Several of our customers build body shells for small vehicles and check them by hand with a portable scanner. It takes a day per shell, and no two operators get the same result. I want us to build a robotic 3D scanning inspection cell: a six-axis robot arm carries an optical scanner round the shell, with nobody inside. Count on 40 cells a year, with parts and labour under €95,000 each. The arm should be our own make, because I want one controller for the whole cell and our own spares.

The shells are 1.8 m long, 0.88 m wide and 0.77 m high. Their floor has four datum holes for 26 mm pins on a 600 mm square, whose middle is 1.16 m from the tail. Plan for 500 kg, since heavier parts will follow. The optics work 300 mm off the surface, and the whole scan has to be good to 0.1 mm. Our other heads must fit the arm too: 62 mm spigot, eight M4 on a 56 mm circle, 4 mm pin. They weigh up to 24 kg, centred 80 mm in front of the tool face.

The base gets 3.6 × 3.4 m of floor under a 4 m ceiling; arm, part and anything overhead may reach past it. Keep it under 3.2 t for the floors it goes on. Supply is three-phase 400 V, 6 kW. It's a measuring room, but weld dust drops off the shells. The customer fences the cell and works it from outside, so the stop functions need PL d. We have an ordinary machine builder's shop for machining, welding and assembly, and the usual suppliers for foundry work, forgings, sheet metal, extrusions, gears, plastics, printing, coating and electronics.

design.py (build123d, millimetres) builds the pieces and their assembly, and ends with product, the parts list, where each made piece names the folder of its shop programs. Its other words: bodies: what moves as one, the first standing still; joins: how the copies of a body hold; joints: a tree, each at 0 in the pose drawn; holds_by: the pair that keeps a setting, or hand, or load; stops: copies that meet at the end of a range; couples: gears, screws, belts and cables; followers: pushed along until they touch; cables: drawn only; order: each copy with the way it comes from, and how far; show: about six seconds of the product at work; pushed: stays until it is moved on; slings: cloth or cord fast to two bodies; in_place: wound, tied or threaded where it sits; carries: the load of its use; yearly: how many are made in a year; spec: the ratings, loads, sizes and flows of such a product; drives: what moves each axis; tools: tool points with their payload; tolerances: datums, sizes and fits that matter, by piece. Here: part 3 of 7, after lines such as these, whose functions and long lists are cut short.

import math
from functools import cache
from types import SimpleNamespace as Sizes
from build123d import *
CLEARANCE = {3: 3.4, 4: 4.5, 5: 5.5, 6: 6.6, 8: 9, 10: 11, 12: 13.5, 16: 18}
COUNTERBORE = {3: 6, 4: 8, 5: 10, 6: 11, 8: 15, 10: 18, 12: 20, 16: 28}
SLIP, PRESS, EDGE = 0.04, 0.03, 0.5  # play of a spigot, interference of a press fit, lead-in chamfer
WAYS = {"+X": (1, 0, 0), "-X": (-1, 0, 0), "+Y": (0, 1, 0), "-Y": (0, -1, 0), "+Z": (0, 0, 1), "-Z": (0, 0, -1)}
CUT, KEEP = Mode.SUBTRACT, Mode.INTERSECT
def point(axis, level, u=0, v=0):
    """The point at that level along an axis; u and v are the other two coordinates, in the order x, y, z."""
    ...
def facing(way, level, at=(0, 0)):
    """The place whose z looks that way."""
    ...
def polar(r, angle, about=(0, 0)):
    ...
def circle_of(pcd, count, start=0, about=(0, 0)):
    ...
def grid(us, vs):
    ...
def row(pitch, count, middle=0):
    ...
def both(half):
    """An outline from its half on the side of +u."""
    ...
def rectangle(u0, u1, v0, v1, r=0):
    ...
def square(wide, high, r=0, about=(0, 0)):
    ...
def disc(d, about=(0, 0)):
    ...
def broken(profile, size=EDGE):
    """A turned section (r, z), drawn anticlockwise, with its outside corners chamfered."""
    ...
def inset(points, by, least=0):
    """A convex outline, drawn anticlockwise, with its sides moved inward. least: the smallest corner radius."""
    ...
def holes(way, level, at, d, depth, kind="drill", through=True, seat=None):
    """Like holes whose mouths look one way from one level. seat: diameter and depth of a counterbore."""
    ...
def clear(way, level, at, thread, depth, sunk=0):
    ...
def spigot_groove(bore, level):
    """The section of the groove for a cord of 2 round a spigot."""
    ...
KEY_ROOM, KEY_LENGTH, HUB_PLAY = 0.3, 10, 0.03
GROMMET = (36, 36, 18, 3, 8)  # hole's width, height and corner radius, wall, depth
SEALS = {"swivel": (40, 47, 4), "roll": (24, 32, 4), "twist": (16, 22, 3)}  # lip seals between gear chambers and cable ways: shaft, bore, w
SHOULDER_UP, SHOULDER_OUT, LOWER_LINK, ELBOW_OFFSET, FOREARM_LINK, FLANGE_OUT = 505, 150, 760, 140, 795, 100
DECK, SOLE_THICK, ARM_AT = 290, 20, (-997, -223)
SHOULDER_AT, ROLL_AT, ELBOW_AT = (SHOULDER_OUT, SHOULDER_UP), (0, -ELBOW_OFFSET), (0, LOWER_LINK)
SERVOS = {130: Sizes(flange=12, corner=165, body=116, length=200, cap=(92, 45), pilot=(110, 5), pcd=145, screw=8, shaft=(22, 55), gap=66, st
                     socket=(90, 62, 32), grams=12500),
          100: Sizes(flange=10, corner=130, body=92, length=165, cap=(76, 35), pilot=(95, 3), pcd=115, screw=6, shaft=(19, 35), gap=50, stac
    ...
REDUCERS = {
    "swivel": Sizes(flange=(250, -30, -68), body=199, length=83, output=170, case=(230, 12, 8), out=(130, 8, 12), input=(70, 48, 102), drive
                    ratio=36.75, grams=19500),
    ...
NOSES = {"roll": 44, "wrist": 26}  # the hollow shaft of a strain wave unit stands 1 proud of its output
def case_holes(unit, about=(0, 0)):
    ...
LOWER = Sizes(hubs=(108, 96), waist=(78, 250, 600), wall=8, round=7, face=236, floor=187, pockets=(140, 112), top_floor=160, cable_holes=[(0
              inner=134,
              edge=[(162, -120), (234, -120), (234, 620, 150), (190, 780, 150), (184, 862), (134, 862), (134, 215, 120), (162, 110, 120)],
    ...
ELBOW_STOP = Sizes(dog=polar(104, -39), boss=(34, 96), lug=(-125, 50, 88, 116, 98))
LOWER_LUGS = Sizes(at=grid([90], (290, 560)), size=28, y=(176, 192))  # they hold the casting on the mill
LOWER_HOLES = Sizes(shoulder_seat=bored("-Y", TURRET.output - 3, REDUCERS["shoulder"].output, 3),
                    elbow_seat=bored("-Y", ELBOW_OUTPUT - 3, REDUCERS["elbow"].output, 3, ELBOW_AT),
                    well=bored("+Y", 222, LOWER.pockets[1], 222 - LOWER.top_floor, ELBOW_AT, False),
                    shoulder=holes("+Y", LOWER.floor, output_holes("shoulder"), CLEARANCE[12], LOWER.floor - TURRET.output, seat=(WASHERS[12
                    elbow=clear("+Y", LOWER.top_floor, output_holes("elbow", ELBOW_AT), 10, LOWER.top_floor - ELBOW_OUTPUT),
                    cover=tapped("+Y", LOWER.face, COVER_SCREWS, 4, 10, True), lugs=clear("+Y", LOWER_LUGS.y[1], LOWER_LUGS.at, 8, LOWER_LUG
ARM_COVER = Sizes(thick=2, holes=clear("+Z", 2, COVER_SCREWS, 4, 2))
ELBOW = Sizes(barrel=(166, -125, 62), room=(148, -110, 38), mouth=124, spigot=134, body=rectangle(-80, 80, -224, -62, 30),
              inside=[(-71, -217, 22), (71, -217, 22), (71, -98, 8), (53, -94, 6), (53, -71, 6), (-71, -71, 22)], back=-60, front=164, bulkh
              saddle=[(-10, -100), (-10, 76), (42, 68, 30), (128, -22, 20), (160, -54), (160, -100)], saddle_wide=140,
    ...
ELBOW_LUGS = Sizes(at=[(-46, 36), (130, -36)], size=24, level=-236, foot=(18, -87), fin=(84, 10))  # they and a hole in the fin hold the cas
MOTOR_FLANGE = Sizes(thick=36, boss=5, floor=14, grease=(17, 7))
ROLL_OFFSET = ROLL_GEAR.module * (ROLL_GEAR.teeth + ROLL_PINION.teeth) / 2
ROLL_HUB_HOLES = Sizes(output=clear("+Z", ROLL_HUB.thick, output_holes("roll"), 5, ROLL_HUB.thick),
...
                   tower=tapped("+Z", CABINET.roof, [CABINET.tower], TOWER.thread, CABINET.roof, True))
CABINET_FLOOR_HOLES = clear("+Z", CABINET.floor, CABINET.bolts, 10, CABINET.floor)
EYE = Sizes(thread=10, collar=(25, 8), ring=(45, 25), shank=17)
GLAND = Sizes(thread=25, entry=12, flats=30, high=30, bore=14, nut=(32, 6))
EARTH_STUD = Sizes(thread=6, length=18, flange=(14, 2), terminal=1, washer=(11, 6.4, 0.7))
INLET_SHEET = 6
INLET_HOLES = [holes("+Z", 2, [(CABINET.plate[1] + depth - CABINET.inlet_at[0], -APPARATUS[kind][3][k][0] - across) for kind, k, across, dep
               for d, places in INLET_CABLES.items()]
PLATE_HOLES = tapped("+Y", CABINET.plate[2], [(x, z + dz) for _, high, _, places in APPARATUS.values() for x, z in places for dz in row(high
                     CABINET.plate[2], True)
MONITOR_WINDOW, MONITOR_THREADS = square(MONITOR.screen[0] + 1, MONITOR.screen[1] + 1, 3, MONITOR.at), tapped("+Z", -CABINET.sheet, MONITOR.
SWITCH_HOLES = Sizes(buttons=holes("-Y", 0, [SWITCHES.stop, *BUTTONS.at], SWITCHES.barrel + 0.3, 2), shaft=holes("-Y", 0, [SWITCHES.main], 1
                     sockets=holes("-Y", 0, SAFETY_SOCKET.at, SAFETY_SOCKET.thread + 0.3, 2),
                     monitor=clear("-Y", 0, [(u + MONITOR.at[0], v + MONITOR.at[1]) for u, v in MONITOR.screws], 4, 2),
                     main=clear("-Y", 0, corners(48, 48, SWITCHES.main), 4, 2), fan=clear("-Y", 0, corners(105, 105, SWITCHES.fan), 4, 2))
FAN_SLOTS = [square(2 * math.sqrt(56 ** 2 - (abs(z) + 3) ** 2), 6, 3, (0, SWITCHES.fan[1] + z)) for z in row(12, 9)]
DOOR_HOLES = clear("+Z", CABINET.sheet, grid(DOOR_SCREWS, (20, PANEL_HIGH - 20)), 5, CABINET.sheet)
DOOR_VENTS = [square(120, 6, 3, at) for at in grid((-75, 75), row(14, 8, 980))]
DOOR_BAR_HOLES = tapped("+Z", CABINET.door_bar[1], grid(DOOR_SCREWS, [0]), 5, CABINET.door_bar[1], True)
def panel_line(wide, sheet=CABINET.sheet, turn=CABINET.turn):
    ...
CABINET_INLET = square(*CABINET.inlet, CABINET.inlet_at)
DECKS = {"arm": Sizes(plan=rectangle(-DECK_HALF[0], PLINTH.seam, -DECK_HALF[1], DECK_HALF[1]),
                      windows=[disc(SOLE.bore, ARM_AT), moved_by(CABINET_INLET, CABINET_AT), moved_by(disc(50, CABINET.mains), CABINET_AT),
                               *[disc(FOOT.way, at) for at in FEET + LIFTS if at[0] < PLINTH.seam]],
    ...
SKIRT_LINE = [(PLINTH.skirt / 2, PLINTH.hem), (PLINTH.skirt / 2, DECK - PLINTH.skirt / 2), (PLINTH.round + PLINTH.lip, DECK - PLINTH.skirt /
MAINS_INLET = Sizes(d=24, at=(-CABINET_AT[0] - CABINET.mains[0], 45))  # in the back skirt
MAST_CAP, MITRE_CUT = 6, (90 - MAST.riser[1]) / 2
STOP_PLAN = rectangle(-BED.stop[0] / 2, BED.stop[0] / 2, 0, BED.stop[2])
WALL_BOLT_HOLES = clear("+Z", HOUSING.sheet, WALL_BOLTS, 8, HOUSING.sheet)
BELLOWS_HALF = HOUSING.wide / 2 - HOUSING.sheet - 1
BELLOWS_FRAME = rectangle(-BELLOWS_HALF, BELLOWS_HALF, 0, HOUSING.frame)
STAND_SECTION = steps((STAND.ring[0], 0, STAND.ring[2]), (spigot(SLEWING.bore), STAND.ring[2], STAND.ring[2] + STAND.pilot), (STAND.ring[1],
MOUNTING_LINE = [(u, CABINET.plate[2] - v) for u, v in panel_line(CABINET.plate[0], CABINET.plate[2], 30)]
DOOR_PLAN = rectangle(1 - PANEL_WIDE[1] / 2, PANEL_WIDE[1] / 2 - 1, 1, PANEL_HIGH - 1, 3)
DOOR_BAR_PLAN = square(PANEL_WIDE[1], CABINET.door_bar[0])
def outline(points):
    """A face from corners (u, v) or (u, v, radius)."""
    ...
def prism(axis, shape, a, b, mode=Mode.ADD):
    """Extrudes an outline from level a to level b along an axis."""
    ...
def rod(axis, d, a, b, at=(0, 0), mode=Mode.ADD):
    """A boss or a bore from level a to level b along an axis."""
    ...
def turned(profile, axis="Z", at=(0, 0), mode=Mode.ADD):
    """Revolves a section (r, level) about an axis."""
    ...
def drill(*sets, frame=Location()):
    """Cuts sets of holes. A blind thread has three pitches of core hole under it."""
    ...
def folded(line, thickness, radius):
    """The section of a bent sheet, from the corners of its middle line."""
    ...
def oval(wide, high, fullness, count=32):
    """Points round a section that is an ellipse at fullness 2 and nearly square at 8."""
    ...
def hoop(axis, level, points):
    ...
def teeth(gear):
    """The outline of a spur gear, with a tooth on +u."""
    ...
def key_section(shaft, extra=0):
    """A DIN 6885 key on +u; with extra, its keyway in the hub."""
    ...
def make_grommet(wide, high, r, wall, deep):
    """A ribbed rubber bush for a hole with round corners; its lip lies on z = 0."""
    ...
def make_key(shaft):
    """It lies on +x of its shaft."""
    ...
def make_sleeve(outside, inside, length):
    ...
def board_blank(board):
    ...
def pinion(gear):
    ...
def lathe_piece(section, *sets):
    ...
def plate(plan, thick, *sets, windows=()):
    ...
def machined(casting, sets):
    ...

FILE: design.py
# Lower arm
def lower_side(wall=0):
    (low, high), (half, start, end) = LOWER.hubs, LOWER.waist
    return both([(low - wall, wall - low, low - wall), (low - wall, 40, 180), (half - wall, start - 40, 500), (half - wall, end, 500),
                 (high - wall, LOWER_LINK - 50, 300), (high - wall, LOWER_LINK + high - wall, high - wall)])


def lower_arm_casting():
    a = LOWER
    with BuildPart() as room:
        prism("Y", lower_side(a.wall), 100, 300)
        prism("X", a.room, -150, 150, KEEP)
    with BuildPart() as arm:
        prism("Y", lower_side(), 100, 300)
        prism("X", a.edge, -150, 150, KEEP)
        fillet([e for e in arm.edges() if abs(e.tangent_at(0.5).Y) < 0.9 and abs(e.tangent_at(0.2).X) + abs(e.tangent_at(0.7).X) < 1.99], a.round)
        prism("Y", a.cover, a.face - 6, a.face)
        prism("Y", rectangle(-a.lug[0] / 2, a.lug[0] / 2, *a.lug[1:3], 5), a.lug[3], 165)
        for z, high, y0, y1 in a.pads:  # clamp pads on the back
            prism("X", rectangle(y0, y1, z - high / 2, z + high / 2, 4), -a.waist[0] - a.pad_high, -a.waist[0] + 4)
        prism("Z", a.crown[0], LOWER_LINK + a.hubs[1] - 10, a.crown[1])
        way, wide, r0, r1, face = ELBOW_STOP.lug
        prism("Y", outline(rectangle(r0, r1, -wide / 2, wide / 2, 4)).moved(Pos(*ELBOW_AT) * Rot(0, 0, way)), face, a.inner + a.wall)
        for x, z in LOWER_LUGS.at:
            prism("Y", rectangle(a.waist[0] - a.wall / 2, x + LOWER_LUGS.size / 2 - 2, z - LOWER_LUGS.size / 2, z + LOWER_LUGS.size / 2, 4), *LOWER_LUGS.y)
        add(room.part, mode=CUT)
        rod("Y", a.pockets[0], a.floor, a.face, mode=CUT)
        for window in a.windows:
            prism("Y", window, 200, a.face, CUT)
        rod("Y", GROMMET[0] + 12, a.inner, a.inner + 16, a.cable_holes[0])
        for at in a.cable_holes:
            rod("Y", GROMMET[0], 100, 170, at, CUT)
    return arm.part


def make_lower_arm():
    return machined(lower_arm_casting(), LOWER_HOLES)


def make_arm_cover():
    return plate(LOWER.cover, ARM_COVER.thick, ARM_COVER.holes)


# Elbow
def barrel_flats():
    reach, count, _ = ELBOW.flats
    return [outline(rectangle(reach, reach + 10, -26, 26)).moved(Rot(0, 0, k * 360 / count + 30)) for k in range(count)]


def elbow_casting():
    e = ELBOW
    d, y0, y1 = e.barrel
    with BuildPart() as elbow:
        turned([(0, y0), (d / 2 - 5, y0), (d / 2 - 5, y0 + 14), (d / 2, y0 + 18, 4), (d / 2, y1), (0, y1)], "Y")
        prism("X", e.body, e.back, e.front)
        prism("Y", e.saddle, -e.saddle_wide / 2, y1 - 4)
        prism("X", e.fin[2], *e.fin[:2])
        prism("Z", square(*e.pad[0]), *e.pad[1:])  # pad for the user's fittings
        ways, wide, high, start = e.ribs
        for way in ways:
            prism("Y", outline(rectangle(d / 2 - 5, d / 2 + high, -wide / 2, wide / 2, 3)).moved(Rot(0, 0, way)), start, y1 - 6)
        for at in e.fittings[2]:  # bosses for the user's air line and socket
            rod("Y", e.fittings[0], e.fittings[1], -60, at)
        rod("Y", ELBOW_STOP.boss[0], 45, ELBOW_STOP.boss[1], ELBOW_STOP.dog)
        rod("Y", e.port[0], e.port[1], -60, e.port[2])
        for at in ELBOW_LUGS.at:
            prism("Z", square(ELBOW_LUGS.size, ELBOW_LUGS.size, 3, at), ELBOW_LUGS.level - ELBOW_LUGS.size / 2, ELBOW_LUGS.level + ELBOW_LUGS.size / 2 + 3)
        rod("X", *ELBOW_LUGS.foot, ELBOW_LUGS.at[0][0], (ELBOW_LUGS.at[0][1], ELBOW_LUGS.level))
        rod("Y", *e.room, mode=CUT)
        rod("Y", e.mouth, y0, y1, mode=CUT)
        prism("Y", e.motor_way, y0, e.room[1], CUT)  # the motor comes out past the barrel cap
        prism("X", e.inside, e.back, e.bulkhead, CUT)
        prism("Y", rectangle(-42, 46, -82, -50, 6), -58, e.room[2] - 2, CUT)
        prism("Y", rectangle(-30, 30, -82, -50, 6), -66, -50, CUT)
        rod("Y", 16, e.room[2], y1 - 4, case_holes("elbow")[9])
        prism("Y", e.saddle_room, -e.saddle_wide / 2 + 9, e.room[2] - 2, CUT)
        for at in REAR_COVER.screws:
            rod("X", 20, e.back, e.back + 22, at)
        rod("X", e.opening, e.bulkhead - 1, e.front, ROLL_AT, CUT)
        prism("X", square(60, 60, 8, (0, -ELBOW_OFFSET - ROLL_OFFSET)), e.bulkhead - 1, e.front, CUT)
        rod("Y", e.port_bore, e.port[1], -60, e.port[2], CUT)
        rod("Y", GROMMET[0], 60, 90, e.cable, CUT)
        rod("Y", e.relief, y1, 110, mode=CUT)
        for flat in barrel_flats()[1:3]:
            prism("Y", flat, e.flats[2], y1, CUT)
    return elbow.part


def make_elbow_housing():
    with BuildPart() as housing:
        add(elbow_casting())
        drill(*vars(ELBOW_HOLES).values())
        for lugs in ELBOW_LUG_HOLES.values():
            drill(*lugs)
    return housing.part


def make_elbow_motor_flange():
    with BuildPart() as flange:
        turned(MOTOR_FLANGE_SECTION)
        for flat in barrel_flats():
            prism("Z", flat, 0, MOTOR_FLANGE.thick, CUT)
        drill(*vars(MOTOR_FLANGE_HOLES).values())
    return flange.part


def barrel_cap_section():
    (d0, z0), (d1, z1), wall = *BARREL_CAP.steps, BARREL_CAP.wall
    return [(d1 / 2 - wall, 0), (d0 / 2, 0), (d0 / 2, z0, 1), (d1 / 2, z0), (d1 / 2, z1, 5), (0, z1), (0, z1 - wall), (d1 / 2 - wall, z1 - wall, 3)]


def make_barrel_cap():
    return lathe_piece(barrel_cap_section(), BARREL_CAP_HOLES)


def make_rear_cover():
    c = REAR_COVER
    (y0, z0, r), _, (y1, z1, _), _ = ELBOW.body
    with BuildPart() as cover:
        for wall, mode in ((0, Mode.ADD), (c.wall, CUT)):
            rims = [(0, wall), (c.high - c.draw, wall), (c.high - wall, wall + c.draw * 0.7)]
            loft([outline(rectangle(y0 + by, y1 - by, z0 + by, z1 - by, r - by)).moved(Pos(0, 0, z)) for z, by in rims], ruled=True, mode=mode)
        for at in c.screws:
            rod("Z", c.boss, 0, c.high - 9, at)
        drill(REAR_COVER_HOLES)
    return cover.part


def make_port_cap():
    return lathe_piece(PORT_CAP_SECTION, PORT_CAP_HOLES)


def make_roll_collar():
    with BuildPart() as collar:
        turned(COLLAR_SECTION)
        turned(COLLAR_GROOVE, at=(0, -ROLL_OFFSET), mode=CUT)
        drill(*vars(COLLAR_HOLES).values())
    return collar.part


def make_roll_cable_bush():
    return lathe_piece(ROLL_TUBE_SECTION)


def make_roll_hub():
    return lathe_piece(ROLL_HUB_SECTION, *vars(ROLL_HUB_HOLES).values())


# Forearm
def forearm_neck(wall, start, end):
    """The round tube that flares into the fork's root."""
    f, hoops = FORK, []
    for x in row((end - start) / 23, 24, (start + end) / 2):
        t = max(0, (x - end) / f.flare + 1)
        hoops.append(hoop("X", x, oval(f.tube - 2 * wall + (f.wide - 3 - f.tube - 2 * wall) * t ** 2.6, f.tube - 2 * wall + (f.thick - 2 - f.tube) * t ** 1.8,
                                       2 + 6 * t ** 3)))
    return Solid.make_loft(hoops)


def forearm_casting():
    f = FORK
    with BuildPart() as arm:
        prism("Y", FORK_PLAN, -f.wide / 2, f.wide / 2)
        prism("Z", rectangle(f.slot[1], 100, -f.slot[0] / 2, f.slot[0] / 2, 6), -f.thick, f.thick, CUT)
        add(forearm_neck(0, f.seat + 6, f.root + 1))
        rod("X", f.flange[0], f.seat - 2, f.seat + f.flange[1])
        add(forearm_neck(f.wall, f.seat - 4, f.root - 2) & Solid.make_box(600, 2 * f.side - 6, 200, Plane((-700, 3 - f.side, -100))), mode=CUT)
        prism("X", square(2 * f.side - 20, f.thick - 2 * f.rim - 8, 20), f.root - 6, f.root + 10, CUT)
        prism("Y", rectangle(f.root + f.rim, f.slot[1] - f.rim, f.rim - f.thick / 2, f.thick / 2 - f.rim, 6), -f.side, f.side, CUT)
        for axis, side in WRIST_SIDE.items():
            prism("Y", FORK_RECESS, *sorted((side * f.floor, side * f.wide / 2)), CUT)
            prism("Y", motor_window(axis), *sorted((side * f.side, side * f.floor)), CUT)
    return arm.part


def motor_window(axis):
    return square(FORK.window[0], FORK.window[1] - 0.4, 6, (WRIST_MOTOR_X[axis], WRIST_SIDE[axis] * BELT.motor_z))


def make_forearm():
    return machined(forearm_casting(), FOREARM_HOLES)


@cache
def make_fork_cover():
    c = FORK_COVER
    with BuildPart() as cover:
        prism("Z", FORK_RECESS, 0, c.high)
        chamfer(cover.edges().group_by(Axis.Z)[-1], c.bevel)
        prism("Z", FORK_PLAN, 0, c.flange)
        prism("Z", FORK_COVER_ROOM, 0, c.high - c.wall, CUT)
        drill(FORK_COVER_HOLES)
    return cover.part


@cache
def make_fork_gasket():
    return plate(FORK_PLAN, GASKET.thick, clear("+Z", GASKET.thick, FORK_COVER.screws, 3, GASKET.thick), windows=[FORK_RECESS])

def make_cable_guide():
    """z looks out of the fork from its middle. The floor lies over belt and pulley, and opens only over the bend liner and over the leads' grommet."""
    g, reach, floor = GUIDE, math.hypot(*FORK.cable), GUIDE.under + GUIDE.floor
    slot = lambda start, r: outline(rectangle(start - r, reach + r, -r, r, r)).moved(Rot(0, 0, GUIDE_WAY))
    with BuildPart() as guide:
        prism("Z", slot(0, g.bore / 2 + g.wall), g.under, GUIDE_TOP)
        rod("Z", g.mouth + 2 * g.wall, g.under, GUIDE_TOP)
        for at in g.legs:
            along, across = polar(math.hypot(*at), math.degrees(math.atan2(*at[::-1])) - GUIDE_WAY)
            prism("Z", outline(rectangle(along - g.grip / 2, along + g.grip / 2, *sorted((0, across)))).moved(Rot(0, 0, GUIDE_WAY)), g.under, GUIDE_TOP)
            rod("Z", g.leg, FORK.floor, GUIDE_TOP, at)
        prism("Z", slot(0, g.bore / 2), floor, GUIDE_TOP, CUT)
        prism("Z", slot(reach + g.bore / 2 - g.inlet, g.bore / 2), g.under, floor, CUT)
        rod("Z", g.mouth, g.under, GUIDE_TOP, mode=CUT)
        drill(GUIDE_HOLES)
    return guide.part


@cache
def make_motor_plate():
    p, pilot = MOTOR_PLATE, SERVOS[56].pilot[0] + 0.4
    return plate(p.plan, p.thick, MOTOR_PLATE_HOLES, windows=[square(pilot, pilot, pilot / 2), *[square(5 + p.travel, 5, 2.5, at) for at in p.slots]])


def pulley_grooves():
    wide, deep = BELT.groove
    groove = outline([(PULLEY_OD / 2 - deep, -wide / 2, wide / 2), (PULLEY_R + 1, -wide / 2), (PULLEY_R + 1, wide / 2),
                      (PULLEY_OD / 2 - deep, wide / 2, wide / 2)])
    return [groove.moved(Rot(0, 0, k * 360 / BELT.pulley)) for k in range(BELT.pulley)]


def make_bend_pulley():
    with BuildPart() as pulley:
        turned(PULLEY_SECTION)
        extrude(pulley_grooves(), amount=BELT.face, dir=(0, 0, 1), both=True, mode=CUT)
        drill(PULLEY_HOLES)
    return pulley.part


@cache
def make_flanged_pulley():
    bore = SERVOS[56].shaft[0]
    with BuildPart() as pulley:
        rod("Z", PULLEY_OD, 0, BELT.face)
        extrude(pulley_grooves(), amount=BELT.face, dir=(0, 0, 1), mode=CUT)
        for z in (0, BELT.face - 1):
            rod("Z", PULLEY_OD + 5, z, z + 1)
        rod("Z", BELT.hub[0], -BELT.hub[1], 0)
        rod("Z", bore + 0.02, -BELT.hub[1], BELT.face, mode=CUT)
        prism("Z", key_section(bore, KEY_ROOM), -BELT.hub[1], BELT.face, CUT)
        drill(PULLEY_SET)
    return pulley.part


def make_belt(axis):
    span, wrap = BELT_SPAN[axis], math.pi * PULLEY_R

    def along(s, out):
        """The point s along the pitch line, clockwise from the top of the first pulley."""
        half, s = divmod(s, span + wrap)
        u, v = (s, PULLEY_R + out) if s < span else polar(PULLEY_R + out, 90 - math.degrees((s - span) / PULLEY_R), (span, 0))
        return (span - u, -v) if half % 2 else (u, v)

    back = PULLEY_R + 1.2
    with BuildPart() as belt:
        prism("Z", rectangle(-back, span + back, -back, back, back), -BELT.wide / 2, BELT.wide / 2)
        prism("Z", [along((k + 0.5) * BELT.pitch + s, out) for k in range(BELT.lengths[axis])
                    for s, out in ((-1.45, -0.5), (-0.8, -2.3), (0.8, -2.3), (1.45, -0.5))], -BELT.wide / 2, BELT.wide / 2, CUT)
    return belt.part


# Wrist
def wrist_casting():
    w = WRIST
    with BuildPart() as wrist:
        prism("Y", w.plan, -w.wide / 2, w.wide / 2)
        turned([(0, -60), (80, -60), (80, 22), (w.wide / 2 + 2, w.nose - 10), (w.wide / 2 + 2, w.nose), (0, w.nose)], "X", mode=KEEP)
    return wrist.part


def make_wrist_body():
    return machined(wrist_casting(), WRIST_HOLES)


def make_wrist_trunnion():
    with BuildPart() as trunnion:
        turned(TRUNNION_SECTION)
        turned(spigot_groove(WRIST.bore, TRUNNION.ring), mode=CUT)
        drill(TRUNNION_HOLES)
    return trunnion.part


def make_bearing_retainer():
    outside, inside, thick = TRUNNION.retainer
    return plate(disc(outside), thick, RETAINER_HOLES, windows=[disc(inside)])


def make_mitre_shaft():
    with BuildPart() as shaft:
        turned(MITRE_SHAFT_SECTION)
        for d, z in MITRE_KEYS.items():
            add(make_key(d).moved(Pos(0, 0, z)), mode=CUT)
    return shaft.part


def make_mitre_gear(hollow, turn):
    """The cones' apex is the origin; turn: from the first tooth to the keyway or the first screw. The hollow one is screwed on the twist reducer's input."""
    m = MITRE.module
    pitch = m * MITRE.teeth / 2
    small = 1 - MITRE.face / (pitch * math.sqrt(2))
    thick = math.pi * m / 2 - MITRE.backlash
    on_cone = lambda rise, across, size: Vector(pitch + rise * math.sqrt(0.5), across, pitch - rise * math.sqrt(0.5)) * size
    shape = [(-1.4 * m, -0.68), (0, -0.5), (0.9 * m, -0.19), (0.9 * m, 0.19), (0, 0.5), (-1.4 * m, 0.68)]
    tooth = Solid.make_loft([Wire.make_polygon([on_cone(rise, part * thick, size) for rise, part in shape]) for size in (small, 1)], ruled=True)
    heel, toe = on_cone(-1.25 * m, 0, 1.01), on_cone(-1.25 * m, 0, small - 0.01)
    lip, seat, end = TWIST_INPUT + MITRE.cup[1], REDUCERS["wrist"].input[0], MITRE_SHAFT[0][2]
    hub = (steps((MITRE.cup[0], MITRE.back, lip), (seat + SLIP, lip, TWIST_INPUT), (MITRE.bore, TWIST_INPUT, MITRE_HOLES.level),
                 (seat - 0.6, MITRE_HOLES.level, toe.Z)) if hollow
           else steps((MITRE.hub[0], MITRE.back, end), (MITRE_SHAFT[0][0], end, toe.Z)))
    with BuildPart() as gear:
        turned([(toe.X, toe.Z), (heel.X, heel.Z), (heel.X - 1, MITRE.back), *hub])
        add([tooth.moved(Rot(0, 0, k * 360 / MITRE.teeth - turn)) for k in range(MITRE.teeth)])
        if not hollow:
            prism("Z", key_section(MITRE_SHAFT[0][0], KEY_ROOM), toe.Z, end, CUT)
        drill(MITRE_HOLES if hollow else MITRE_SET)
    return gear.part


def make_shaft_spacer():
    return lathe_piece(SPACER_SECTION)


def make_twist_liner():
    return lathe_piece(TWIST_LINER_SECTION)


def make_liner_elbow():
    """The origin is the wrist's centre."""
    e, (shaft, seat, deep) = LINER_ELBOW, SEALS["twist"]
    with BuildPart() as elbow:
        rod("Y", e.leg, -WRIST.wall, 0)
        rod("X", e.cup, -e.cup / 2, e.nose)
        revolve(outline(disc(e.bore)).moved(facing("+Y", -e.bend)), Axis((e.bend, -e.bend, 0), WAYS["-Z"]), 90, mode=CUT)
        rod("Y", e.bore + 1, -WRIST.wall, 1 - e.bend, mode=CUT)
        rod("Y", LINERS["bend"][0] + 0.3, -WRIST.wall, LINERS["bend"][3] + 0.3 - WRIST.output, mode=CUT)
        rod("X", shaft + 1, e.nose - deep - 2, e.nose, mode=CUT)
        rod("X", seat, e.nose - deep, e.nose, mode=CUT)
    return elbow.part


def make_bend_liner():
    """z = 0 lies on the reducer's output, where its rim is shut in."""
    (outside, inside, a, b), rim, high = LINERS["bend"], LINER_RIM[0] - 0.6, LINER_RIM[1] - 0.1
    with BuildPart() as liner:
        turned([*steps((outside, a, 1.8), (NOSES["wrist"] + 2, 1.8, 0), (rim, 0, high), (outside, high, b)), (inside / 2, b, 1), (inside / 2, a, 1)])
    return liner.part


def make_tool_flange():
    return lathe_piece(TOOL_FLANGE_SECTION, *vars(TOOL_FLANGE_HOLES).values())


# Scanner
def cage_corners():
    """The twenty corners of the cage, a dodecahedron with a face across z, from the back ring to the front ring."""
    return [Vector(*polar(math.sin(math.radians(tilt)), turn + 72 * k), math.cos(math.radians(tilt)))
            for tilt, turn in ((142.623, 36), (100.812, 36), (79.188, 0), (37.377, 0)) for k in range(5)]


def cage_faces():
    ways = [Vector(0, 0, -1), Vector(0, 0, 1),
            *[Vector(*polar(math.sin(math.radians(tilt)), turn + 72 * k), math.cos(math.radians(tilt))) for tilt, turn in ((116.565, 0), (63.435, 36))
              for k in range(5)]]
    return [Plane(way * CAGE_IN, (corner - way * corner.dot(way)), way) for way in ways for corner in [max(cage_corners(), key=way.dot)]]


def dome_places():
    return [Plane(way * SCANNER.node[1] + Vector(0, 0, SCANNER.middle), z_dir=way).location for way in cage_corners()[:15]]


@cache
def whole_cage():
    s, reach = SCANNER, SCANNER.radius * 0.60706
    with BuildPart() as cage:
        with BuildPart(mode=Mode.PRIVATE) as room:
            Box(*[2 * s.radius] * 3)
            for face in cage_faces():
                split(bisect_by=face.offset(-s.wall), keep=Keep.BOTTOM)
        Box(*[2 * s.radius] * 3)
        for face in cage_faces():
            split(bisect_by=face, keep=Keep.BOTTOM)
        add(room.part, mode=CUT)
        window = outline([(*polar(reach - s.strut / 0.809, 72 * k), 16) for k in range(5)])
        for face in cage_faces()[1:]:
            extrude(window.moved(face.location), amount=s.wall + 1, dir=-face.z_dir, mode=CUT)
        for way in cage_corners()[:15]:
            with Locations(Plane(way * s.node[1], z_dir=way).location):
                Cylinder(s.node[0] / 2, 22, align=(Align.CENTER, Align.CENTER, Align.MAX))
    return cage.part.moved(Pos(0, 0, s.middle))


def cage_casting(front):
    with BuildPart() as cage:
        add(whole_cage())
        split(bisect_by=Plane.XY.offset(SCANNER.middle), keep=Keep.TOP if front else Keep.BOTTOM)
    return cage.part


def cage_nodes(front):
    return [at for at in dome_places() if (at.position.Z > SCANNER.middle) == front]


def make_cage(front):
    with BuildPart() as cage:
        add(cage_casting(front))
        for at in cage_nodes(front):
            drill(NODE_THREAD, frame=at)
        drill(CAGE_LUGS[front])
        if not front:
            drill(*vars(CAGE_HOLES).values())
    return cage.part


def strut_marker_places():
    """Beside each corner of the front ring, on both side faces that meet there."""
    front = cage_corners()[15:]
    return [Pos(0, 0, SCANNER.middle) * face.location * Pos(*at) for face in cage_faces()[7:] for at in circle_of(2 * SCANNER.marker[2], 5)
            if any((face.from_local_coords(at).normalized() - corner).length < 0.2 for corner in front)]


@cache
def make_strut_marker():
    return plate(disc(SCANNER.marker[0]), SCANNER.marker[1])


def make_scanner_neck():
    return lathe_piece(NECK_SECTION, *vars(NECK_HOLES).values())


def core_casting():
    c, top = CORE, CORE.rows[-1][0]
    with BuildPart() as shell:
        loft([outline(square(wide, high, r)).moved(Pos(0, 0, z)) for z, wide, high, r in c.rows], ruled=True)
        loft([outline(square(wide - 2 * c.wall - 1, high - 2 * c.wall - 1, r - c.wall)).moved(Pos(0, 0, max(z, c.base))) for z, wide, high, r in c.rows],
             ruled=True, mode=CUT)
        for x, y in c.screws:
            prism("Z", square(13, 11, 4, (x, y - math.copysign(1, y))), top - 16, top)
        prism("Z", *c.lug)
    return shell.part


def make_core_shell():
    return machined(core_casting(), CORE_HOLES)


def make_optical_beam():
    with BuildPart() as beam:
        prism("Z", square(*CORE.rows[-1][1:]), 0, CORE.beam)
        for window in BEAM_WINDOWS:
            prism("Z", window, 0, CORE.beam, CUT)
        drill(*vars(BEAM_HOLES).values())
    return beam.part


@cache
def make_camera():
    c = CAMERA
    with BuildPart() as camera:
        prism("Z", square(c.body, c.body, 3), -c.deep, 0)
        prism("Z", square(*c.flange[:2], 4), 0, c.flange[2])
        turned([(0, 0), *steps((c.lens[0] - 4, 0, 10), (c.lens[0], 10, c.lens[1]), (c.lens[0] - 5, c.lens[1], c.lens[1] - 3)), (0, c.lens[1] - 1)])
        for d, y in c.sockets.values():
            rod("Z", d, -c.deep - c.socket, -c.deep, (0, y))
        drill(CAMERA_HOLES)
    return camera.part


@cache
def make_laser():
    with BuildPart() as laser:
        turned([(0, 0), *steps((LASER[0], 0, LASER[1]), (LASER[0] - 5, LASER[1], LASER[1] - 2)), (0, LASER[1] - 2)])
    return laser.part


@cache
def make_standoff():
    with BuildPart() as standoff:
        prism("Z", circle_of(6.35, 6), 0, DRIVER_BOARD.standoff)
        rod("Z", 3, -6, 0)
        rod("Z", 3, DRIVER_BOARD.standoff - 8, DRIVER_BOARD.standoff, mode=CUT)
    return standoff.part


def make_laser_driver_board():
    return board_blank(DRIVER_BOARD)


def facet_places():
    d = DOME
    lean = math.degrees(math.atan2(d.high - d.skirt, (d.foot - 0.3 - d.top) / 2 * math.cos(math.pi / d.facets)))
    return [Rot(0, 0, (k + 0.5) * 360 / d.facets) * Pos((d.foot - 0.3 + d.top) / 4 * math.cos(math.pi / d.facets), 0, (d.high + d.skirt) / 2) * Rot(0, lean, 0)
            for k in range(d.facets)]


@cache
def make_marker_dome():
    d = DOME
    with BuildPart() as dome:
        hexagons = lambda *rows: [outline(circle_of(size, d.facets)).moved(Pos(0, 0, z)) for size, z in rows]
        loft(hexagons((d.foot, 0), (d.foot - 0.3, d.skirt), (d.top, d.high)), ruled=True)
        loft(hexagons((d.foot - 2.4 * d.wall, 0), (d.foot - 2.4 * d.wall - 0.3, d.skirt - 0.6), (d.top - 2, d.high - d.wall)), ruled=True, mode=CUT)
        turned([(0, 0), (6.3, 0), (6.7, d.high), (0, d.high)])
        turned([(0, 0), (CLEARANCE[4] / 2, 0), (CLEARANCE[4] / 2 + 0.1, d.seat), (4.3, d.seat), (4.5, d.high), (0, d.high)], mode=CUT)
    return dome.part


@cache
def make_marker_set():
    with BuildPart() as markers:
        with Locations(*facet_places()):
            Cylinder(DOME.marker[0] / 2, DOME.marker[1], align=(Align.CENTER, Align.CENTER, Align.MIN))
    return markers.part


# Mast and tracker
def box_tube(axis, wide, high, wall, a, b, middle=(0, 0), *sets):
    with BuildPart() as tube:
        prism(axis, square(wide, high, 2 * wall, middle), a, b)
        prism(axis, square(wide - 2 * wall, high - 2 * wall, wall, middle), a, b, CUT)
        if sets:
            drill(*sets)
    return tube.part


def make_mast_foot():
    """The post is pushed into one corner of its socket, and welded from both sides."""
    socket = square(MAST.post[0] + MAST.play, MAST.post[0] + MAST.play, 2 * MAST.post[1], (MAST.play / 2, MAST.play / 2))
    return plate(square(MAST.foot[0], MAST.foot[0], 12), MAST.foot[1], MAST_FOOT_HOLES, windows=[socket])


def make_mast_pad():
    return plate(square(MAST.foot[0], MAST.foot[0], 12), MAST.pad, MAST_PAD_HOLES, windows=[disc(50)])


def make_mast_post():
    return box_tube("Z", MAST.post[0], MAST.post[0], MAST.post[1], MAST.pad + MAST.foot[1] - MAST.socket, MAST.post[2] - MAST_CAP)


def make_post_cap():
    return plate(square(MAST.post[0], MAST.post[0], 2 * MAST.post[1]), MAST_CAP, windows=[disc(MAST.tube[0] + MAST.play, (MAST.play / 2, 0))])


def make_mast_tube():
    d, wall, top = MAST.tube
    with BuildPart() as tube:
        turned(rectangle(d / 2 - wall, d / 2, MAST.post[2] - MAST.lap, top - MAST_CAP))
        drill(MAST_CABLE)
    return tube.part


def make_mast_cap():
    return plate(disc(MAST.tube[0]), MAST_CAP)


def make_boom():
    d, wall, length, _ = MAST.boom
    with BuildPart() as boom:
        turned(rectangle(d / 2 - wall, d / 2, 0, length + d), "X")
        rod("Z", MAST.tube[0], -d, d, mode=CUT)
        split(bisect_by=Plane((length, 0, 0), z_dir=point("Y", 0, *polar(1, MITRE_CUT))), keep=Keep.BOTTOM)
    return boom.part


def make_riser():
    (d, wall, _, _), (length, lean) = MAST.boom, MAST.riser
    with BuildPart() as riser:
        turned(rectangle(d / 2 - wall, d / 2, -d, length + d), "X")
        split(bisect_by=Plane((0, 0, 0), z_dir=point("Y", 0, *polar(1, -MITRE_CUT))), keep=Keep.TOP)
        split(bisect_by=Plane((length, 0, 0), z_dir=point("Y", 0, *polar(1, lean))), keep=Keep.BOTTOM)
    return riser.part


def make_mast_head():
    return plate(square(*MAST.head[:2], 6), MAST.head[2], *vars(MAST_HEAD_HOLES).values(), windows=[disc(30)])


@cache
def make_bar_collar():
    return plate(disc(BAR_COLLAR.d), BAR_COLLAR.thick, windows=[disc(TRACKER.bar[0] + BAR_COLLAR.glue)])


@cache
def make_bar_clamp():
    c = BAR_CLAMP
    with BuildPart() as clamp:
        rod("Z", c.d, 0, c.thick)
        prism("Z", rectangle(-c.foot / 2, c.foot / 2, -TRACKER.under, 0), 0, c.thick)
        prism("Z", rectangle(-c.ears[0] / 2, c.ears[0] / 2, 0, c.ears[1], 2), 0, c.thick)
        rod("Z", TRACKER.bar[0] + c.play, 0, c.thick, mode=CUT)
        prism("Z", rectangle(-c.slit / 2, c.slit / 2, 0, c.ears[1]), 0, c.thick, CUT)
        drill(*vars(BAR_CLAMP_HOLES).values())
    return clamp.part


def make_tracker_bar():
    d, bore, length = TRACKER.bar
    with BuildPart() as bar:
        turned(rectangle(bore / 2, d / 2, -length / 2, length / 2), "X")
        drill(BAR_CABLE)
    return bar.part


def make_tracker_housing():
    t = TRACKER
    with BuildPart() as room:
        prism("X", inset(t.housing, t.wall), -130, 130)
        prism("Y", inset(t.ends, t.wall), -100, 100, KEEP)
        for side in (-1, 1):  # collars for the bar
            rod("X", t.bar[0] + 8, *sorted((96 * side, 130 * side)), mode=CUT)
        for at in MAST.screws:
            rod("Z", 11, -t.under, 16 - t.under, at, CUT)
        prism("Y", square(t.light[0] + 6, t.light[1] + 6, 0, t.light_at), 84, 100, CUT)
    with BuildPart() as housing:
        prism("X", [(y, z, 4) for y, z in t.housing], -130, 130)
        prism("Y", t.ends, -100, 100, KEEP)
        add(room.part, mode=CUT)
        rod("X", t.bar[0] + 1, -130, 130, mode=CUT)
        low, high = [Vector(0, *p) for p in t.housing[1:3]]  # the sunk window under the light strip
        extrude(outline(square(*t.window[:2], 6)).moved(Plane((low + high) / 2, (1, 0, 0), Vector(1, 0, 0).cross(high - low)).location), amount=t.window[2], mode=CUT)
        prism("Z", square(BAR_CLAMP.apart + BAR_CLAMP.thick + 2, BAR_CLAMP.d + 1, 1), -t.under, t.wall - t.under, CUT)
        prism("Y", square(t.light[0] + 0.4, t.light[1] + 0.4, 0, t.light_at), 88, 100, CUT)
        drill(holes("-Z", -t.under, MAST.screws, 3.4, 14), holes("+Y", 88, [t.light_at], 5, 8),
              holes("-Y", -76, grid(row(BAR_CLAMP.apart, 2), [BAR_CLAMP.screw]), COUNTERBORE[6], 14))  # for the clamps' screws
    return housing.part


def make_light_strip():
    return plate(square(*TRACKER.light[:2]), TRACKER.light[2])


@cache
def pod_casting():
    """x runs outward along the bar, z is the line of sight."""
    t, wall = TRACKER, TRACKER.pod_wall
    facets = lambda x, wide, deep, by=0: outline([(u * (wide - by), v * (deep - by)) for u, v in circle_of(2.16, 8, 22.5)]).moved(Plane.YZ.offset(x).location)
    snout = lambda by: [outline(circle_of((d - 2 * by) * 1.08, 8, 22.5)).moved(Pos(0, 0, z)) for d, z in ((t.snout[0], 25 + by), (t.snout[1], t.snout[2]))]
    with BuildPart() as room:
        loft([facets(x - wall * (x == t.pod[-1][0]), wide, deep, wall) for x, wide, deep in t.pod[1:]], ruled=True)
        loft(snout(wall), ruled=True)
        prism("Z", square(200, 200), t.board - wall, 200, CUT)
        prism("Z", POD_SEAT.plan, POD_SEAT.under, t.board, CUT)
        for at in LAMP_BOARD.screws:
            rod("Z", 9, t.board - 14, t.board, at, CUT)
    with BuildPart() as pod:
        loft([facets(*r) for r in t.pod], ruled=True)
        loft(snout(0), ruled=True)
        add(room.part, mode=CUT)
        rod("X", t.bar[1] - 2, t.pod[0][0], t.pod[1][0] + 1, mode=CUT)
        prism("Z", square(CAMERA.body + 3, CAMERA.body + 3, 3), 0, t.snout[2], CUT)
    return pod.part


@cache
def make_camera_pod():
    with BuildPart() as pod:
        add(pod_casting())
        prism("Z", POD_POCKET, TRACKER.camera, TRACKER.board, CUT)
        drill(*vars(POD_HOLES).values(), *vars(POD_THREADS).values())
    return pod.part


@cache
def make_lamp_board():
    return board_blank(LAMP_BOARD)


@cache
def make_lamp_ring():
    r = LAMP_RING
    rim, under = r.d / 2 - r.wall, r.floor - r.wall
    with BuildPart() as ring:
        turned([(rim, 0), (r.d / 2, 0), (r.d / 2, r.high), (r.bore / 2, r.high), (r.bore / 2, under), (r.funnel / 2 + 1, under), (rim, r.high - 2 * r.wall)])
        for at in LAMP_BOARD.screws:
            rod("Z", r.post, 0, r.high, at)
        turned([(0, r.floor), (r.funnel / 2, r.floor), (rim, r.high), (0, r.high)], mode=CUT)
        drill(LAMP_RING_HOLES, LAMP_WINDOWS)
    return ring.part


# Plinth
@cache
def make_side_beam():
    wide, high, wall = PLINTH.beam
    return box_tube("X", wide, high, wall, PLINTH.joists[0] - wide / 2, PLINTH.joists[-1] + wide / 2, (0, high / 2), *KEY_WAYS["beam"])


@cache
def make_joist():
    wide, high, wall = PLINTH.beam
    return box_tube("X", wide, high, wall, wide / 2 - PLINTH.rails, PLINTH.rails - wide / 2, (0, high / 2), *KEY_WAYS["joist"])


@cache
def make_foot_pad():
    return plate(square(PLINTH.pad[0] - 12, PLINTH.pad[0], 6), PLINTH.pad[1], FOOT_PAD_HOLES)


@cache
def make_levelling_foot():
    f = FOOT
    with BuildPart() as foot:
        turned([(0, 0), (f.d / 2, 0), (f.d / 2, 6), (20, f.high), (f.thread / 2, f.high), (f.thread / 2, FRAME_UNDER - 4), (0, FRAME_UNDER - 4)])
        prism("Z", circle_of(f.nut[0] * 1.155, 6), f.high, f.high + f.nut[1])
        prism("Z", circle_of(f.key * 1.155, 6), FRAME_UNDER - 4 - f.key, FRAME_UNDER, CUT)
    return foot.part


def make_cable_tray():
    return bent("X", TRAY_LINE, TRAY.sheet, TRAY.radius, *TRAY.ends)


@cache
def make_tray_trim():
    """It grips the end of the tray's floor, whose underside is z = 0; the tray lies on the side of +x."""
    wall, deep, half = 1.5, 8, TRAY.wide / 2 - 6
    with BuildPart() as trim:
        prism("Y", rectangle(-wall, deep, -wall, TRAY.sheet + wall), -half, half)
        prism("Y", rectangle(0, deep, 0, TRAY.sheet), -half, half, CUT)
    return trim.part


@cache
def make_conduit():
    return box_tube("Y", CONDUIT.wide, CONDUIT.wide, CONDUIT.wall, -CONDUIT.length / 2, CONDUIT.length / 2)


def make_deck(which):
    return plate(DECKS[which].plan, PLINTH.deck, *DECKS[which].holes, windows=DECKS[which].windows)


def bent(axis, line, sheet, radius, a, b, *sets, windows=()):
    with BuildPart() as piece:
        prism(axis, folded(line, sheet, radius), a, b)
        for window in windows:
            prism("Y", window, 0, sheet, CUT)
        if sets:
            drill(*sets)
    return piece.part


@cache
def make_skirt(side, inlet=False):
    return bent("X", SKIRT_LINE, PLINTH.skirt, PLINTH.round - PLINTH.skirt, -DECK_HALF[side], DECK_HALF[side], windows=[disc(MAINS_INLET.d, MAINS_INLET.at)] * inlet)


@cache
def make_plinth_corner():
    """The origin is under the deck's corner."""
    r, lip, inner = PLINTH.round, PLINTH.lip, PLINTH.round + PLINTH.lip - 4
    with BuildPart() as corner:
        prism("Z", square(200, 200, 0, (r + lip - 100, r + lip - 100)), -100, DECK)
        fillet([e for e in corner.edges() if min(e.center().X, e.center().Y) > -100 and e.center().Z > 0], r)
        prism("Z", rectangle(0, 60, 0, 60), PLINTH.hem, DECK, KEEP)
        prism("Z", [(-1, -1), (inner, -1), (inner, inner, inner - lip), (-1, inner)], 0, DECK - r, CUT)
    return corner.part


def make_sole_plate():
    return plate(square(SOLE.size, SOLE.size, 12), SOLE_THICK, SOLE.bolts, SOLE.dowels, windows=[disc(SOLE.bore)])


# Slide
def make_slide_bed():
    return plate(BED.plan, BED.thick, *vars(BED_HOLES).values())


@cache
def make_rail_bar():
    return plate(square(BED.bar[0], BED.bar[2]), BED.bar[1], BAR_HOLES)


def rail_section(play):
    w, n, h = RAIL.wide / 2 + play, RAIL.waist / 2 + play, RAIL.high
    return both([(w, -play), (w, h * 0.45), (n, h * 0.58), (n, h * 0.68), (w, h * 0.8), (w, h * 0.95 + play), (w - h * 0.05, h + play)])

@cache
def make_rail():
    with BuildPart() as rail:
        prism("Y", rail_section(0), -RAIL.length / 2, RAIL.length / 2)
        drill(RAIL_HOLES)
    return rail.part


@cache
def make_rail_block():
    wide, length, steel = RAIL.block
    with BuildPart() as block:
        prism("Z", square(wide, steel), RAIL.gap, RAIL.top)
        prism("Z", square(wide - 2, length), RAIL.gap, RAIL.top - 2)
        prism("Y", rail_section(0.1), -length, length, CUT)
        drill(BLOCK_THREADS)
    return block.part


def make_ball_screw():
    (a, b), (journal, fixed, floating), (drive, end) = SCREW.thread, SCREW.journal, SCREW.drive
    with BuildPart() as screw:
        turned([(0, a - fixed - end), *steps((drive, a - fixed - end, a - fixed), (journal, a - fixed, a), (SCREW.d, a, b), (journal, b, b + floating)),
                (0, b + floating)], "Y")
    return screw.part


def make_ball_nut():
    d, thick, flats = SCREW.flange
    with BuildPart() as nut:
        rod("Y", d, -thick, 0)
        prism("Y", square(d, flats), -thick, 0, KEEP)
        rod("Y", SCREW.nut[0] - SLIP, 0, SCREW.nut[1] - thick)
        rod("Y", SCREW.d + 0.2, -thick, SCREW.nut[1], mode=CUT)
        drill(NUT_HOLES)
    return nut.part


def make_screw_support(which):
    thick = getattr(SUPPORT, which)
    with BuildPart() as support:
        prism("Z", square(SUPPORT.wide, thick - 0.1), 0, SUPPORT.high)
        rod("Y", SCREW.journal[0] + 0.05, -thick, thick, (0, SCREW.axis - BED.thick), CUT)
        drill(SUPPORT_HOLES)
    return support.part


def make_screw_lock_nut():
    return make_sleeve(40, SCREW.journal[0], 16)


def make_coupling():
    with BuildPart() as coupling:
        bore = SERVOS[80].shaft[0]
        turned(steps((COUPLING.d, 0, COUPLING.length), (bore, COUPLING.length, 28), (SCREW.drive[0], 28, 0)))
        prism("Z", key_section(bore, KEY_ROOM), 28, COUPLING.length, CUT)
    return coupling.part


def make_slide_motor_bracket():
    with BuildPart() as bracket:
        prism("Y", rectangle(-BRACKET.wide / 2, BRACKET.wide / 2, 0, BRACKET.high), 0, BRACKET.thick)
        drill(*vars(BRACKET_HOLES).values())
    return bracket.part


def make_nut_block():
    with BuildPart() as block:
        prism("Y", NUT_BLOCK, 0, CARRIAGE.nut[1])
        drill(*vars(NUT_BLOCK_HOLES).values())
    return block.part


@cache
def make_end_stop():
    return plate(STOP_PLAN, BED.stop[1], STOP_HOLES)


@cache
def make_switch_post():
    return plate(rectangle(-BED.post[0] / 2, BED.post[0] / 2, 0, BED.post[2]), BED.post[1], LIMIT.holes)


@cache
def make_limit_switch():
    with BuildPart() as switch:
        turned([(0, -LIMIT.length - LIMIT.tail), *steps((LIMIT.d - 2, -LIMIT.length - LIMIT.tail, -LIMIT.length), (LIMIT.d, -LIMIT.length, 0)), (0, 0)])
    return switch.part


def make_zone_post():
    return plate(rectangle(-ZONE.post[0] / 2, ZONE.post[0] / 2, 0, ZONE.post[2]), ZONE.post[1], ZONE.holes)


def make_carriage_plate():
    c = CARRIAGE
    with BuildPart() as carriage:
        prism("Z", CARRIAGE_PLAN, -c.sunk, CARRIAGE_TOP)
        for seat in UNDER_SEATS:
            prism("Z", seat, -c.sunk, 0, CUT)
        prism("Z", SADDLE_SEAT, c.thick, CARRIAGE_TOP, CUT)
        drill(*vars(CARRIAGE_HOLES).values())
    return carriage.part


def make_saddle():
    wide, high, wall, length = CARRIAGE.saddle
    with BuildPart() as saddle:
        add(box_tube("X", wide, high, wall, -length / 2, length / 2, (0, high / 2 - CARRIAGE.faced)))
        split(bisect_by=Plane.XY, keep=Keep.TOP)
        drill(*vars(SADDLE_HOLES).values())
    return saddle.part


@cache
def make_chain_end():
    """The chain leaves toward +y."""
    c = CHAIN
    with BuildPart() as end:
        prism("Z", rectangle(-c.tongue[0] / 2, c.tongue[0] / 2, -c.tongue[1], 4), 0, c.tongue[2])
        prism("Y", rectangle(-c.wide / 2, c.wide / 2, 0, c.high), 0, c.link)
        prism("Y", rectangle(c.wall - c.wide / 2, c.wide / 2 - c.wall, c.tongue[2], c.high - c.wall), 0, c.link, CUT)
        drill(CHAIN_HOLES)
    return end.part


@cache
def make_bellows_ledge():
    return plate(square(HOUSING.ledge[0], WALL_LENGTH - 20), HOUSING.ledge[1])


@cache
def make_slide_wall():
    return bent("Y", WALL_LINE, HOUSING.sheet, HOUSING.sheet, -WALL_LENGTH / 2, WALL_LENGTH / 2, WALL_BOLT_HOLES)


def end_depth(end):
    return abs(HOUSING.ends[end] - HOUSING.open[end])


def end_line(end):
    half, deep = (HOUSING.wide - HOUSING.sheet) / 2, end_depth(end) - HOUSING.sheet / 2
    return [(-half, 0), (-half, deep), (half, deep), (half, 0)]


def lid_plan(end):
    return both([(HOUSING.wide / 2, 0), (HOUSING.wide / 2, end_depth(end), HOUSING.round)])


def make_slide_end(end):
    """The long end has a slot in each side, just under its lid."""
    h, (wide, high, along) = HOUSING, HOUSING.slot
    with BuildPart() as piece:
        prism("Z", folded(end_line(end), h.sheet, h.round - h.sheet), 0, h.high)
        if along < end_depth(end):
            prism("X", square(wide, high, 1, (along, h.high - h.sheet - high / 2)), -h.wide, h.wide, CUT)
    return piece.part


def make_slide_lid(end):
    return plate(lid_plan(end), HOUSING.sheet)


@cache
def make_bellows_frame():
    return plate(BELLOWS_FRAME, HOUSING.sheet)


def make_bellows(end):
    """y runs from the saddle to the end frame; z = 0 is the crest of the folds."""
    b, length = BELLOWS, abs(HOUSING.open[end]) - CARRIAGE.saddle[0] / 2
    count, slant = 2 * round(length / b.pitch), 2.9
    top = [(b.cloth + (length - 2 * b.cloth) * k / count, -b.deep * (k % 2) - 4 * (k in (0, count))) for k in range(count + 1)]
    with BuildPart() as bellows:
        prism("X", [(0, -b.deep), (0, -4), *top, (length, -4), (length, -b.deep), (length - b.cloth, -b.deep), *[(y, z - slant) for y, z in top[::-1]],
                    (b.cloth, -b.deep)], -BELLOWS_HALF, BELLOWS_HALF)
        for y, _ in top[2:-1:2]:
            prism("X", rectangle(y - b.rib[0] / 2, y + b.rib[0] / 2, -b.rib[1], -slant + 1), -BELLOWS_HALF, BELLOWS_HALF)
    return bellows.part


# Turntable
def make_drum_floor():
    with BuildPart() as floor:
        rod("Z", DRUM.d - 2 * DRUM.sheet, 0, DRUM.floor)
        drill(*vars(FLOOR_HOLES).values())
    return floor.part


def make_drum():
    with BuildPart() as drum:
        turned(rectangle(DRUM.d / 2 - DRUM.sheet, DRUM.d / 2, 0, DRUM.high))
    return drum.part


def make_bearing_stand():
    d, wall, high = STAND.tube
    return make_sleeve(d, d - 2 * wall, high)


def make_stand_ring():
    return lathe_piece(STAND_SECTION, STAND_HOLES)


def make_slewing_ring(outer):
    s, r = SLEWING, SLEWING.split / 2
    race = lambda play: [(r + play, 0), (r + play, 12 - play), (r + play + 8, 20), (r + play, 28 + play), (r + play, s.high)]
    with BuildPart() as ring:
        turned([*race(0.1), (s.d / 2, s.high), (s.d / 2, 0)] if outer else [*race(0), (s.bore / 2, s.high), (s.bore / 2, 0)])
        drill(SLEWING_HOLES.outer if outer else SLEWING_HOLES.inner)
    return ring.part


def make_scale_ring():
    d, _, high = ENCODER.ring
    return lathe_piece(broken(steps((d, 0, high), (SLEWING.d - PRESS, high, 0))))


@cache
def make_read_head():
    """Slots in its foot set the gap to the scale."""
    e = ENCODER
    with BuildPart() as head:
        prism("Z", square(*e.head[:2], 2), 0, e.head[2])
        prism("Z", square(e.foot[0], e.head[1], 2), 0, e.foot[1])
        for at in e.screws:
            prism("Z", square(CLEARANCE[4], CLEARANCE[4] + e.travel, CLEARANCE[4] / 2, at), 0, e.foot[1], CUT)
    return head.part


@cache
def make_head_bracket():
    wide, inner, outer, thick = ENCODER.bracket
    return plate(rectangle(-wide / 2, wide / 2, inner, outer, 3), thick, HEAD_BRACKET_HOLES)


def make_table_gear():
    with BuildPart() as gear:
        prism("Z", teeth(TABLE_GEAR), 0, TABLE_GEAR.wide)
        rod("Z", TABLE_GEAR.bore, 0, TABLE_GEAR.wide, mode=CUT)
        drill(TABLE_GEAR_SEAT, TABLE_GEAR_HOLES, TABLE_GEAR_LUGS, TABLE_GEAR_DOWELS)
    return gear.part


def make_table_pinion():
    return pinion(TABLE_PINION)


def make_table_plate():
    with BuildPart() as table:
        turned(broken([(0, 0), *steps((TABLE.d, 0, TABLE.thick)), (0, TABLE.thick)], 1))
        drill(*vars(TABLE_HOLES).values())
    return table.part


def make_drive_bracket():
    return bent("X", HAT_LINE, HAT.sheet, HAT.sheet, -HAT.wide / 2, HAT.wide / 2, *vars(HAT_HOLES).values())


@cache
def make_drive_web():
    return plate(WEB_PLAN, HAT.sheet)


def make_gearbox_case():
    g = GEARBOX
    with BuildPart() as case:
        prism("Z", square(g.size, g.size, 8), -g.length, 0)
        rod("Z", g.pilot[0], 0, g.pilot[1])
        turned([(0, -g.length), *steps((SERVOS[80].pilot[0], -g.length, 4 - g.length), (36.2, 4 - g.length, -30), (56.2, -30, -6),
                                       (g.shaft[0] + 0.1, -6, g.pilot[1])), (0, g.pilot[1])], mode=CUT)
        drill(*vars(GEARBOX_THREADS).values())
    return case.part


def make_gearbox_output():
    d, out = GEARBOX.shaft
    with BuildPart() as shaft:
        turned([(0, -29.9), *steps((56, -29.9, -6.1), (d, -6.1, out)), (0, out)])
        prism("Z", key_section(d), 14, out - 1)
    return shaft.part


def make_gearbox_input():
    (bore, length), start = SERVOS[80].shaft, 5 - GEARBOX.length
    with BuildPart() as shaft:
        rod("Z", 36, start, -30.1)
        rod("Z", bore, start, length - GEARBOX.length, mode=CUT)
        prism("Z", key_section(bore, KEY_ROOM), start, length - GEARBOX.length, CUT)
    return shaft.part


@cache
def make_fixture_post():
    return lathe_piece(POST_SECTION, POST_HOLES, POST_THREAD)


@cache
def make_star_knob():
    d, hub, neck, length = FIXTURE.knob
    with BuildPart() as knob:
        turned([(0, -length), *steps((FIXTURE.thread, -length, 0), (hub, 0, 8), (hub - 10, 8, neck), (d, neck, neck + 14)), (0, neck + 14)])
        for at in circle_of(d + 12, 7):
            rod("Z", 22, neck, neck + 14, at, CUT)
    return knob.part


def car_skin(wall):
    """Full below the belt line and leaning in above it."""
    hoops, lean = [], lambda z: 1 - 0.18 * max(0, (z - 470) / 300) ** 1.3
    for k, (y, wide, floor, roof) in enumerate(CAR.rows):
        section = [(u, v + (floor + roof) / 2) for u, v in oval(wide - 2 * wall, roof - floor - 2 * wall, 8, 40)]
        hoops.append(hoop("Y", y - wall * ((k == 0) - (k == len(CAR.rows) - 1)), [(u * lean(z), z) for u, z in section]))
    return Solid.make_loft(hoops)


def make_car_body():
    c, flanks = CAR, ((-500, -CAR.rails - 30), (CAR.rails + 30, 500))
    with BuildPart() as rebates:  # door and window rings, shoulder crease, lamp and bumper seats, the tailgate's gutter
        for shape, flank in grid(c.rebates, flanks):
            prism("X", shape, *flank)
        prism("Y", c.gutter, -1300, -865)
        add(car_skin(c.rebate), mode=CUT)
    with BuildPart() as openings:
        for opening, flank in grid([*c.sides, c.arch], flanks):
            prism("X", opening, *flank)
        for (y, z, d), flank in grid(c.punched, flanks):
            rod("X", d, *flank, (y, z))
        for opening in [*c.tops, *c.slots]:
            prism("Z", opening, 440, 900)
        prism("Y", c.tailgate, -1300, -815)
    with BuildPart() as members:
        prism("Z", rectangle(-325, 325, -330, 330, 20), *c.pan)  # floor pan
        for at in c.beads:
            prism("Z", square(26, 120, 12, at), c.pan[1], c.pan[1] + 6)
        prism("Y", both([(75, 4), (48, 95, 25)]), -420, 634)  # tunnel
        for y, high in ((230, 60), (-20, 60), (-430, 130)):  # seat members
            prism("X", [(y - 45, 5), (y + 45, 5), (y + 32, high, 12), (y - 32, high, 12)], -345, 345)
        prism("X", [(634, 370), (634, 440), (560, 436, 15), (575, 390, 20)], -375, 375)  # cowl
        for side in (-1, 1):
            across = lambda a, b: sorted((side * (c.rails + a), side * (c.rails + b)))
            prism("X", [(634, 30), (760, 110, 60), (900, 110, 8), (900, 195, 8), (634, 195)], *across(-30, 30))  # front rail
            prism("X", [(634, 150), (890, 150), (890, 370, 40), (800, 410, 30), (634, 430)], *across(10, 55))  # strut tower
            prism("X", [(-490, 14), (-1010, 192), (-940, 400, 100), (-720, 440, 60), (-540, 300, 100)], *across(14, 26))  # wheel house
            for y in c.ribs:
                prism("X", square(22, 200, 10, (y, 290)), *across(6, 14))
            prism("X", [(-1000, 196), (-1085, 150, 30), (-1100, 72, 10), (-1135, 72, 10), (-1135, 196)], *across(-25, 40))  # rear rail
    with BuildPart() as car:
        add(car_skin(0))
        add(rebates.part, mode=CUT)
        add(car_skin(c.wall), mode=CUT)
        add(openings.part, mode=CUT)
        add(members.part)
        for (wide, long), at in zip(FIXTURE.datums, TABLE.posts):
            prism("Z", square(wide, long, wide / 2, at), *c.pan, CUT)
        for x, z, d in c.ports:
            rod("Y", d, 625, 645, (x, z), CUT)
    return car.part


# Cabinet
@cache
def make_cabinet_post():
    return bent("Z", POST_LINE, CABINET.sheet, CABINET.sheet, 0, PANEL_HIGH)


def make_cabinet_panel(side):
    return bent("Z", panel_line(PANEL_WIDE[side]), CABINET.sheet, CABINET.sheet, 0, PANEL_HIGH)


def make_switch_panel():
    return bent("Z", panel_line(PANEL_WIDE[0]), CABINET.sheet, CABINET.sheet, 0, PANEL_HIGH, *vars(SWITCH_HOLES).values(), windows=[*FAN_SLOTS, MONITOR_WINDOW])


def make_mounting_plate():
    return bent("Z", MOUNTING_LINE, CABINET.plate[2], CABINET.plate[2], 0, PANEL_HIGH, PLATE_HOLES)


def make_service_panel():
    return plate(DOOR_PLAN, CABINET.sheet, DOOR_HOLES, windows=DOOR_VENTS)


@cache
def make_door_bar():
    return plate(DOOR_BAR_PLAN, CABINET.door_bar[1], DOOR_BAR_HOLES)


def make_cabinet_floor():
    return plate(CABINET_PLAN, CABINET.floor, CABINET_FLOOR_HOLES,
                 windows=[CABINET_INLET, disc(GLAND.thread + 0.2, CABINET.mains), disc(CABINET.earth_way, CABINET.deck_earth)])


def make_cabinet_roof():
    return plate(CABINET_PLAN, CABINET.roof, *vars(ROOF_HOLES).values())


@cache
def make_eye_bolt():
    (d, high), (outer, inner) = EYE.collar, EYE.ring
    with BuildPart() as eye:
        turned([(0, -EYE.shank), *steps((EYE.thread, -EYE.shank, 0), (d, 0, high)), (0, high)])
        with Locations(facing("+Y", 0, (0, outer / 2 + 0.5))):
            Torus((outer + inner) / 4, (outer - inner) / 4)
    return eye.part


def make_mains_gland():
    g = GLAND
    with BuildPart() as gland:
        turned([(0, -g.entry), *steps((g.thread, -g.entry, 10)), (g.flats / 2, 10), (g.flats / 2, g.high, 7), (0, g.high)])
        prism("Z", circle_of(g.flats * 1.155, 6), 0, 7)
        rod("Z", g.bore, -g.entry, g.high, mode=CUT)
    return gland.part


def make_inlet_trim():
    """A rubber sheet closes it round the cables."""
    wide, high, r = CABINET.inlet
    with BuildPart() as trim:
        add(make_grommet(wide, high, r, 3, 17))
        prism("Z", square(wide - 5, high - 5, r - 2.5), 2 - INLET_SHEET, 2)
        drill(*INLET_HOLES)
    return trim.part


@cache
def make_earth_stud():
    s = EARTH_STUD
    return lathe_piece([(0, 0), *steps((s.flange[0], 0, s.flange[1]), (s.thread, s.flange[1], s.length)), (0, s.length)])


def make_tower_stem():
    d, high = TOWER.stem
    with BuildPart() as stem:
        turned(steps((TOWER.thread, -TOWER.shank, 0), (d, 0, high), (TOWER.bore, high, -TOWER.shank)))
    return stem.part


@cache
def make_tower_lamp():
    with BuildPart() as lamp:
        turned([(0, 0), (TOWER.lamp[0] / 2, 0, 2), (TOWER.lamp[0] / 2, TOWER.lamp[1], 2), (0, TOWER.lamp[1])])
    return lamp.part
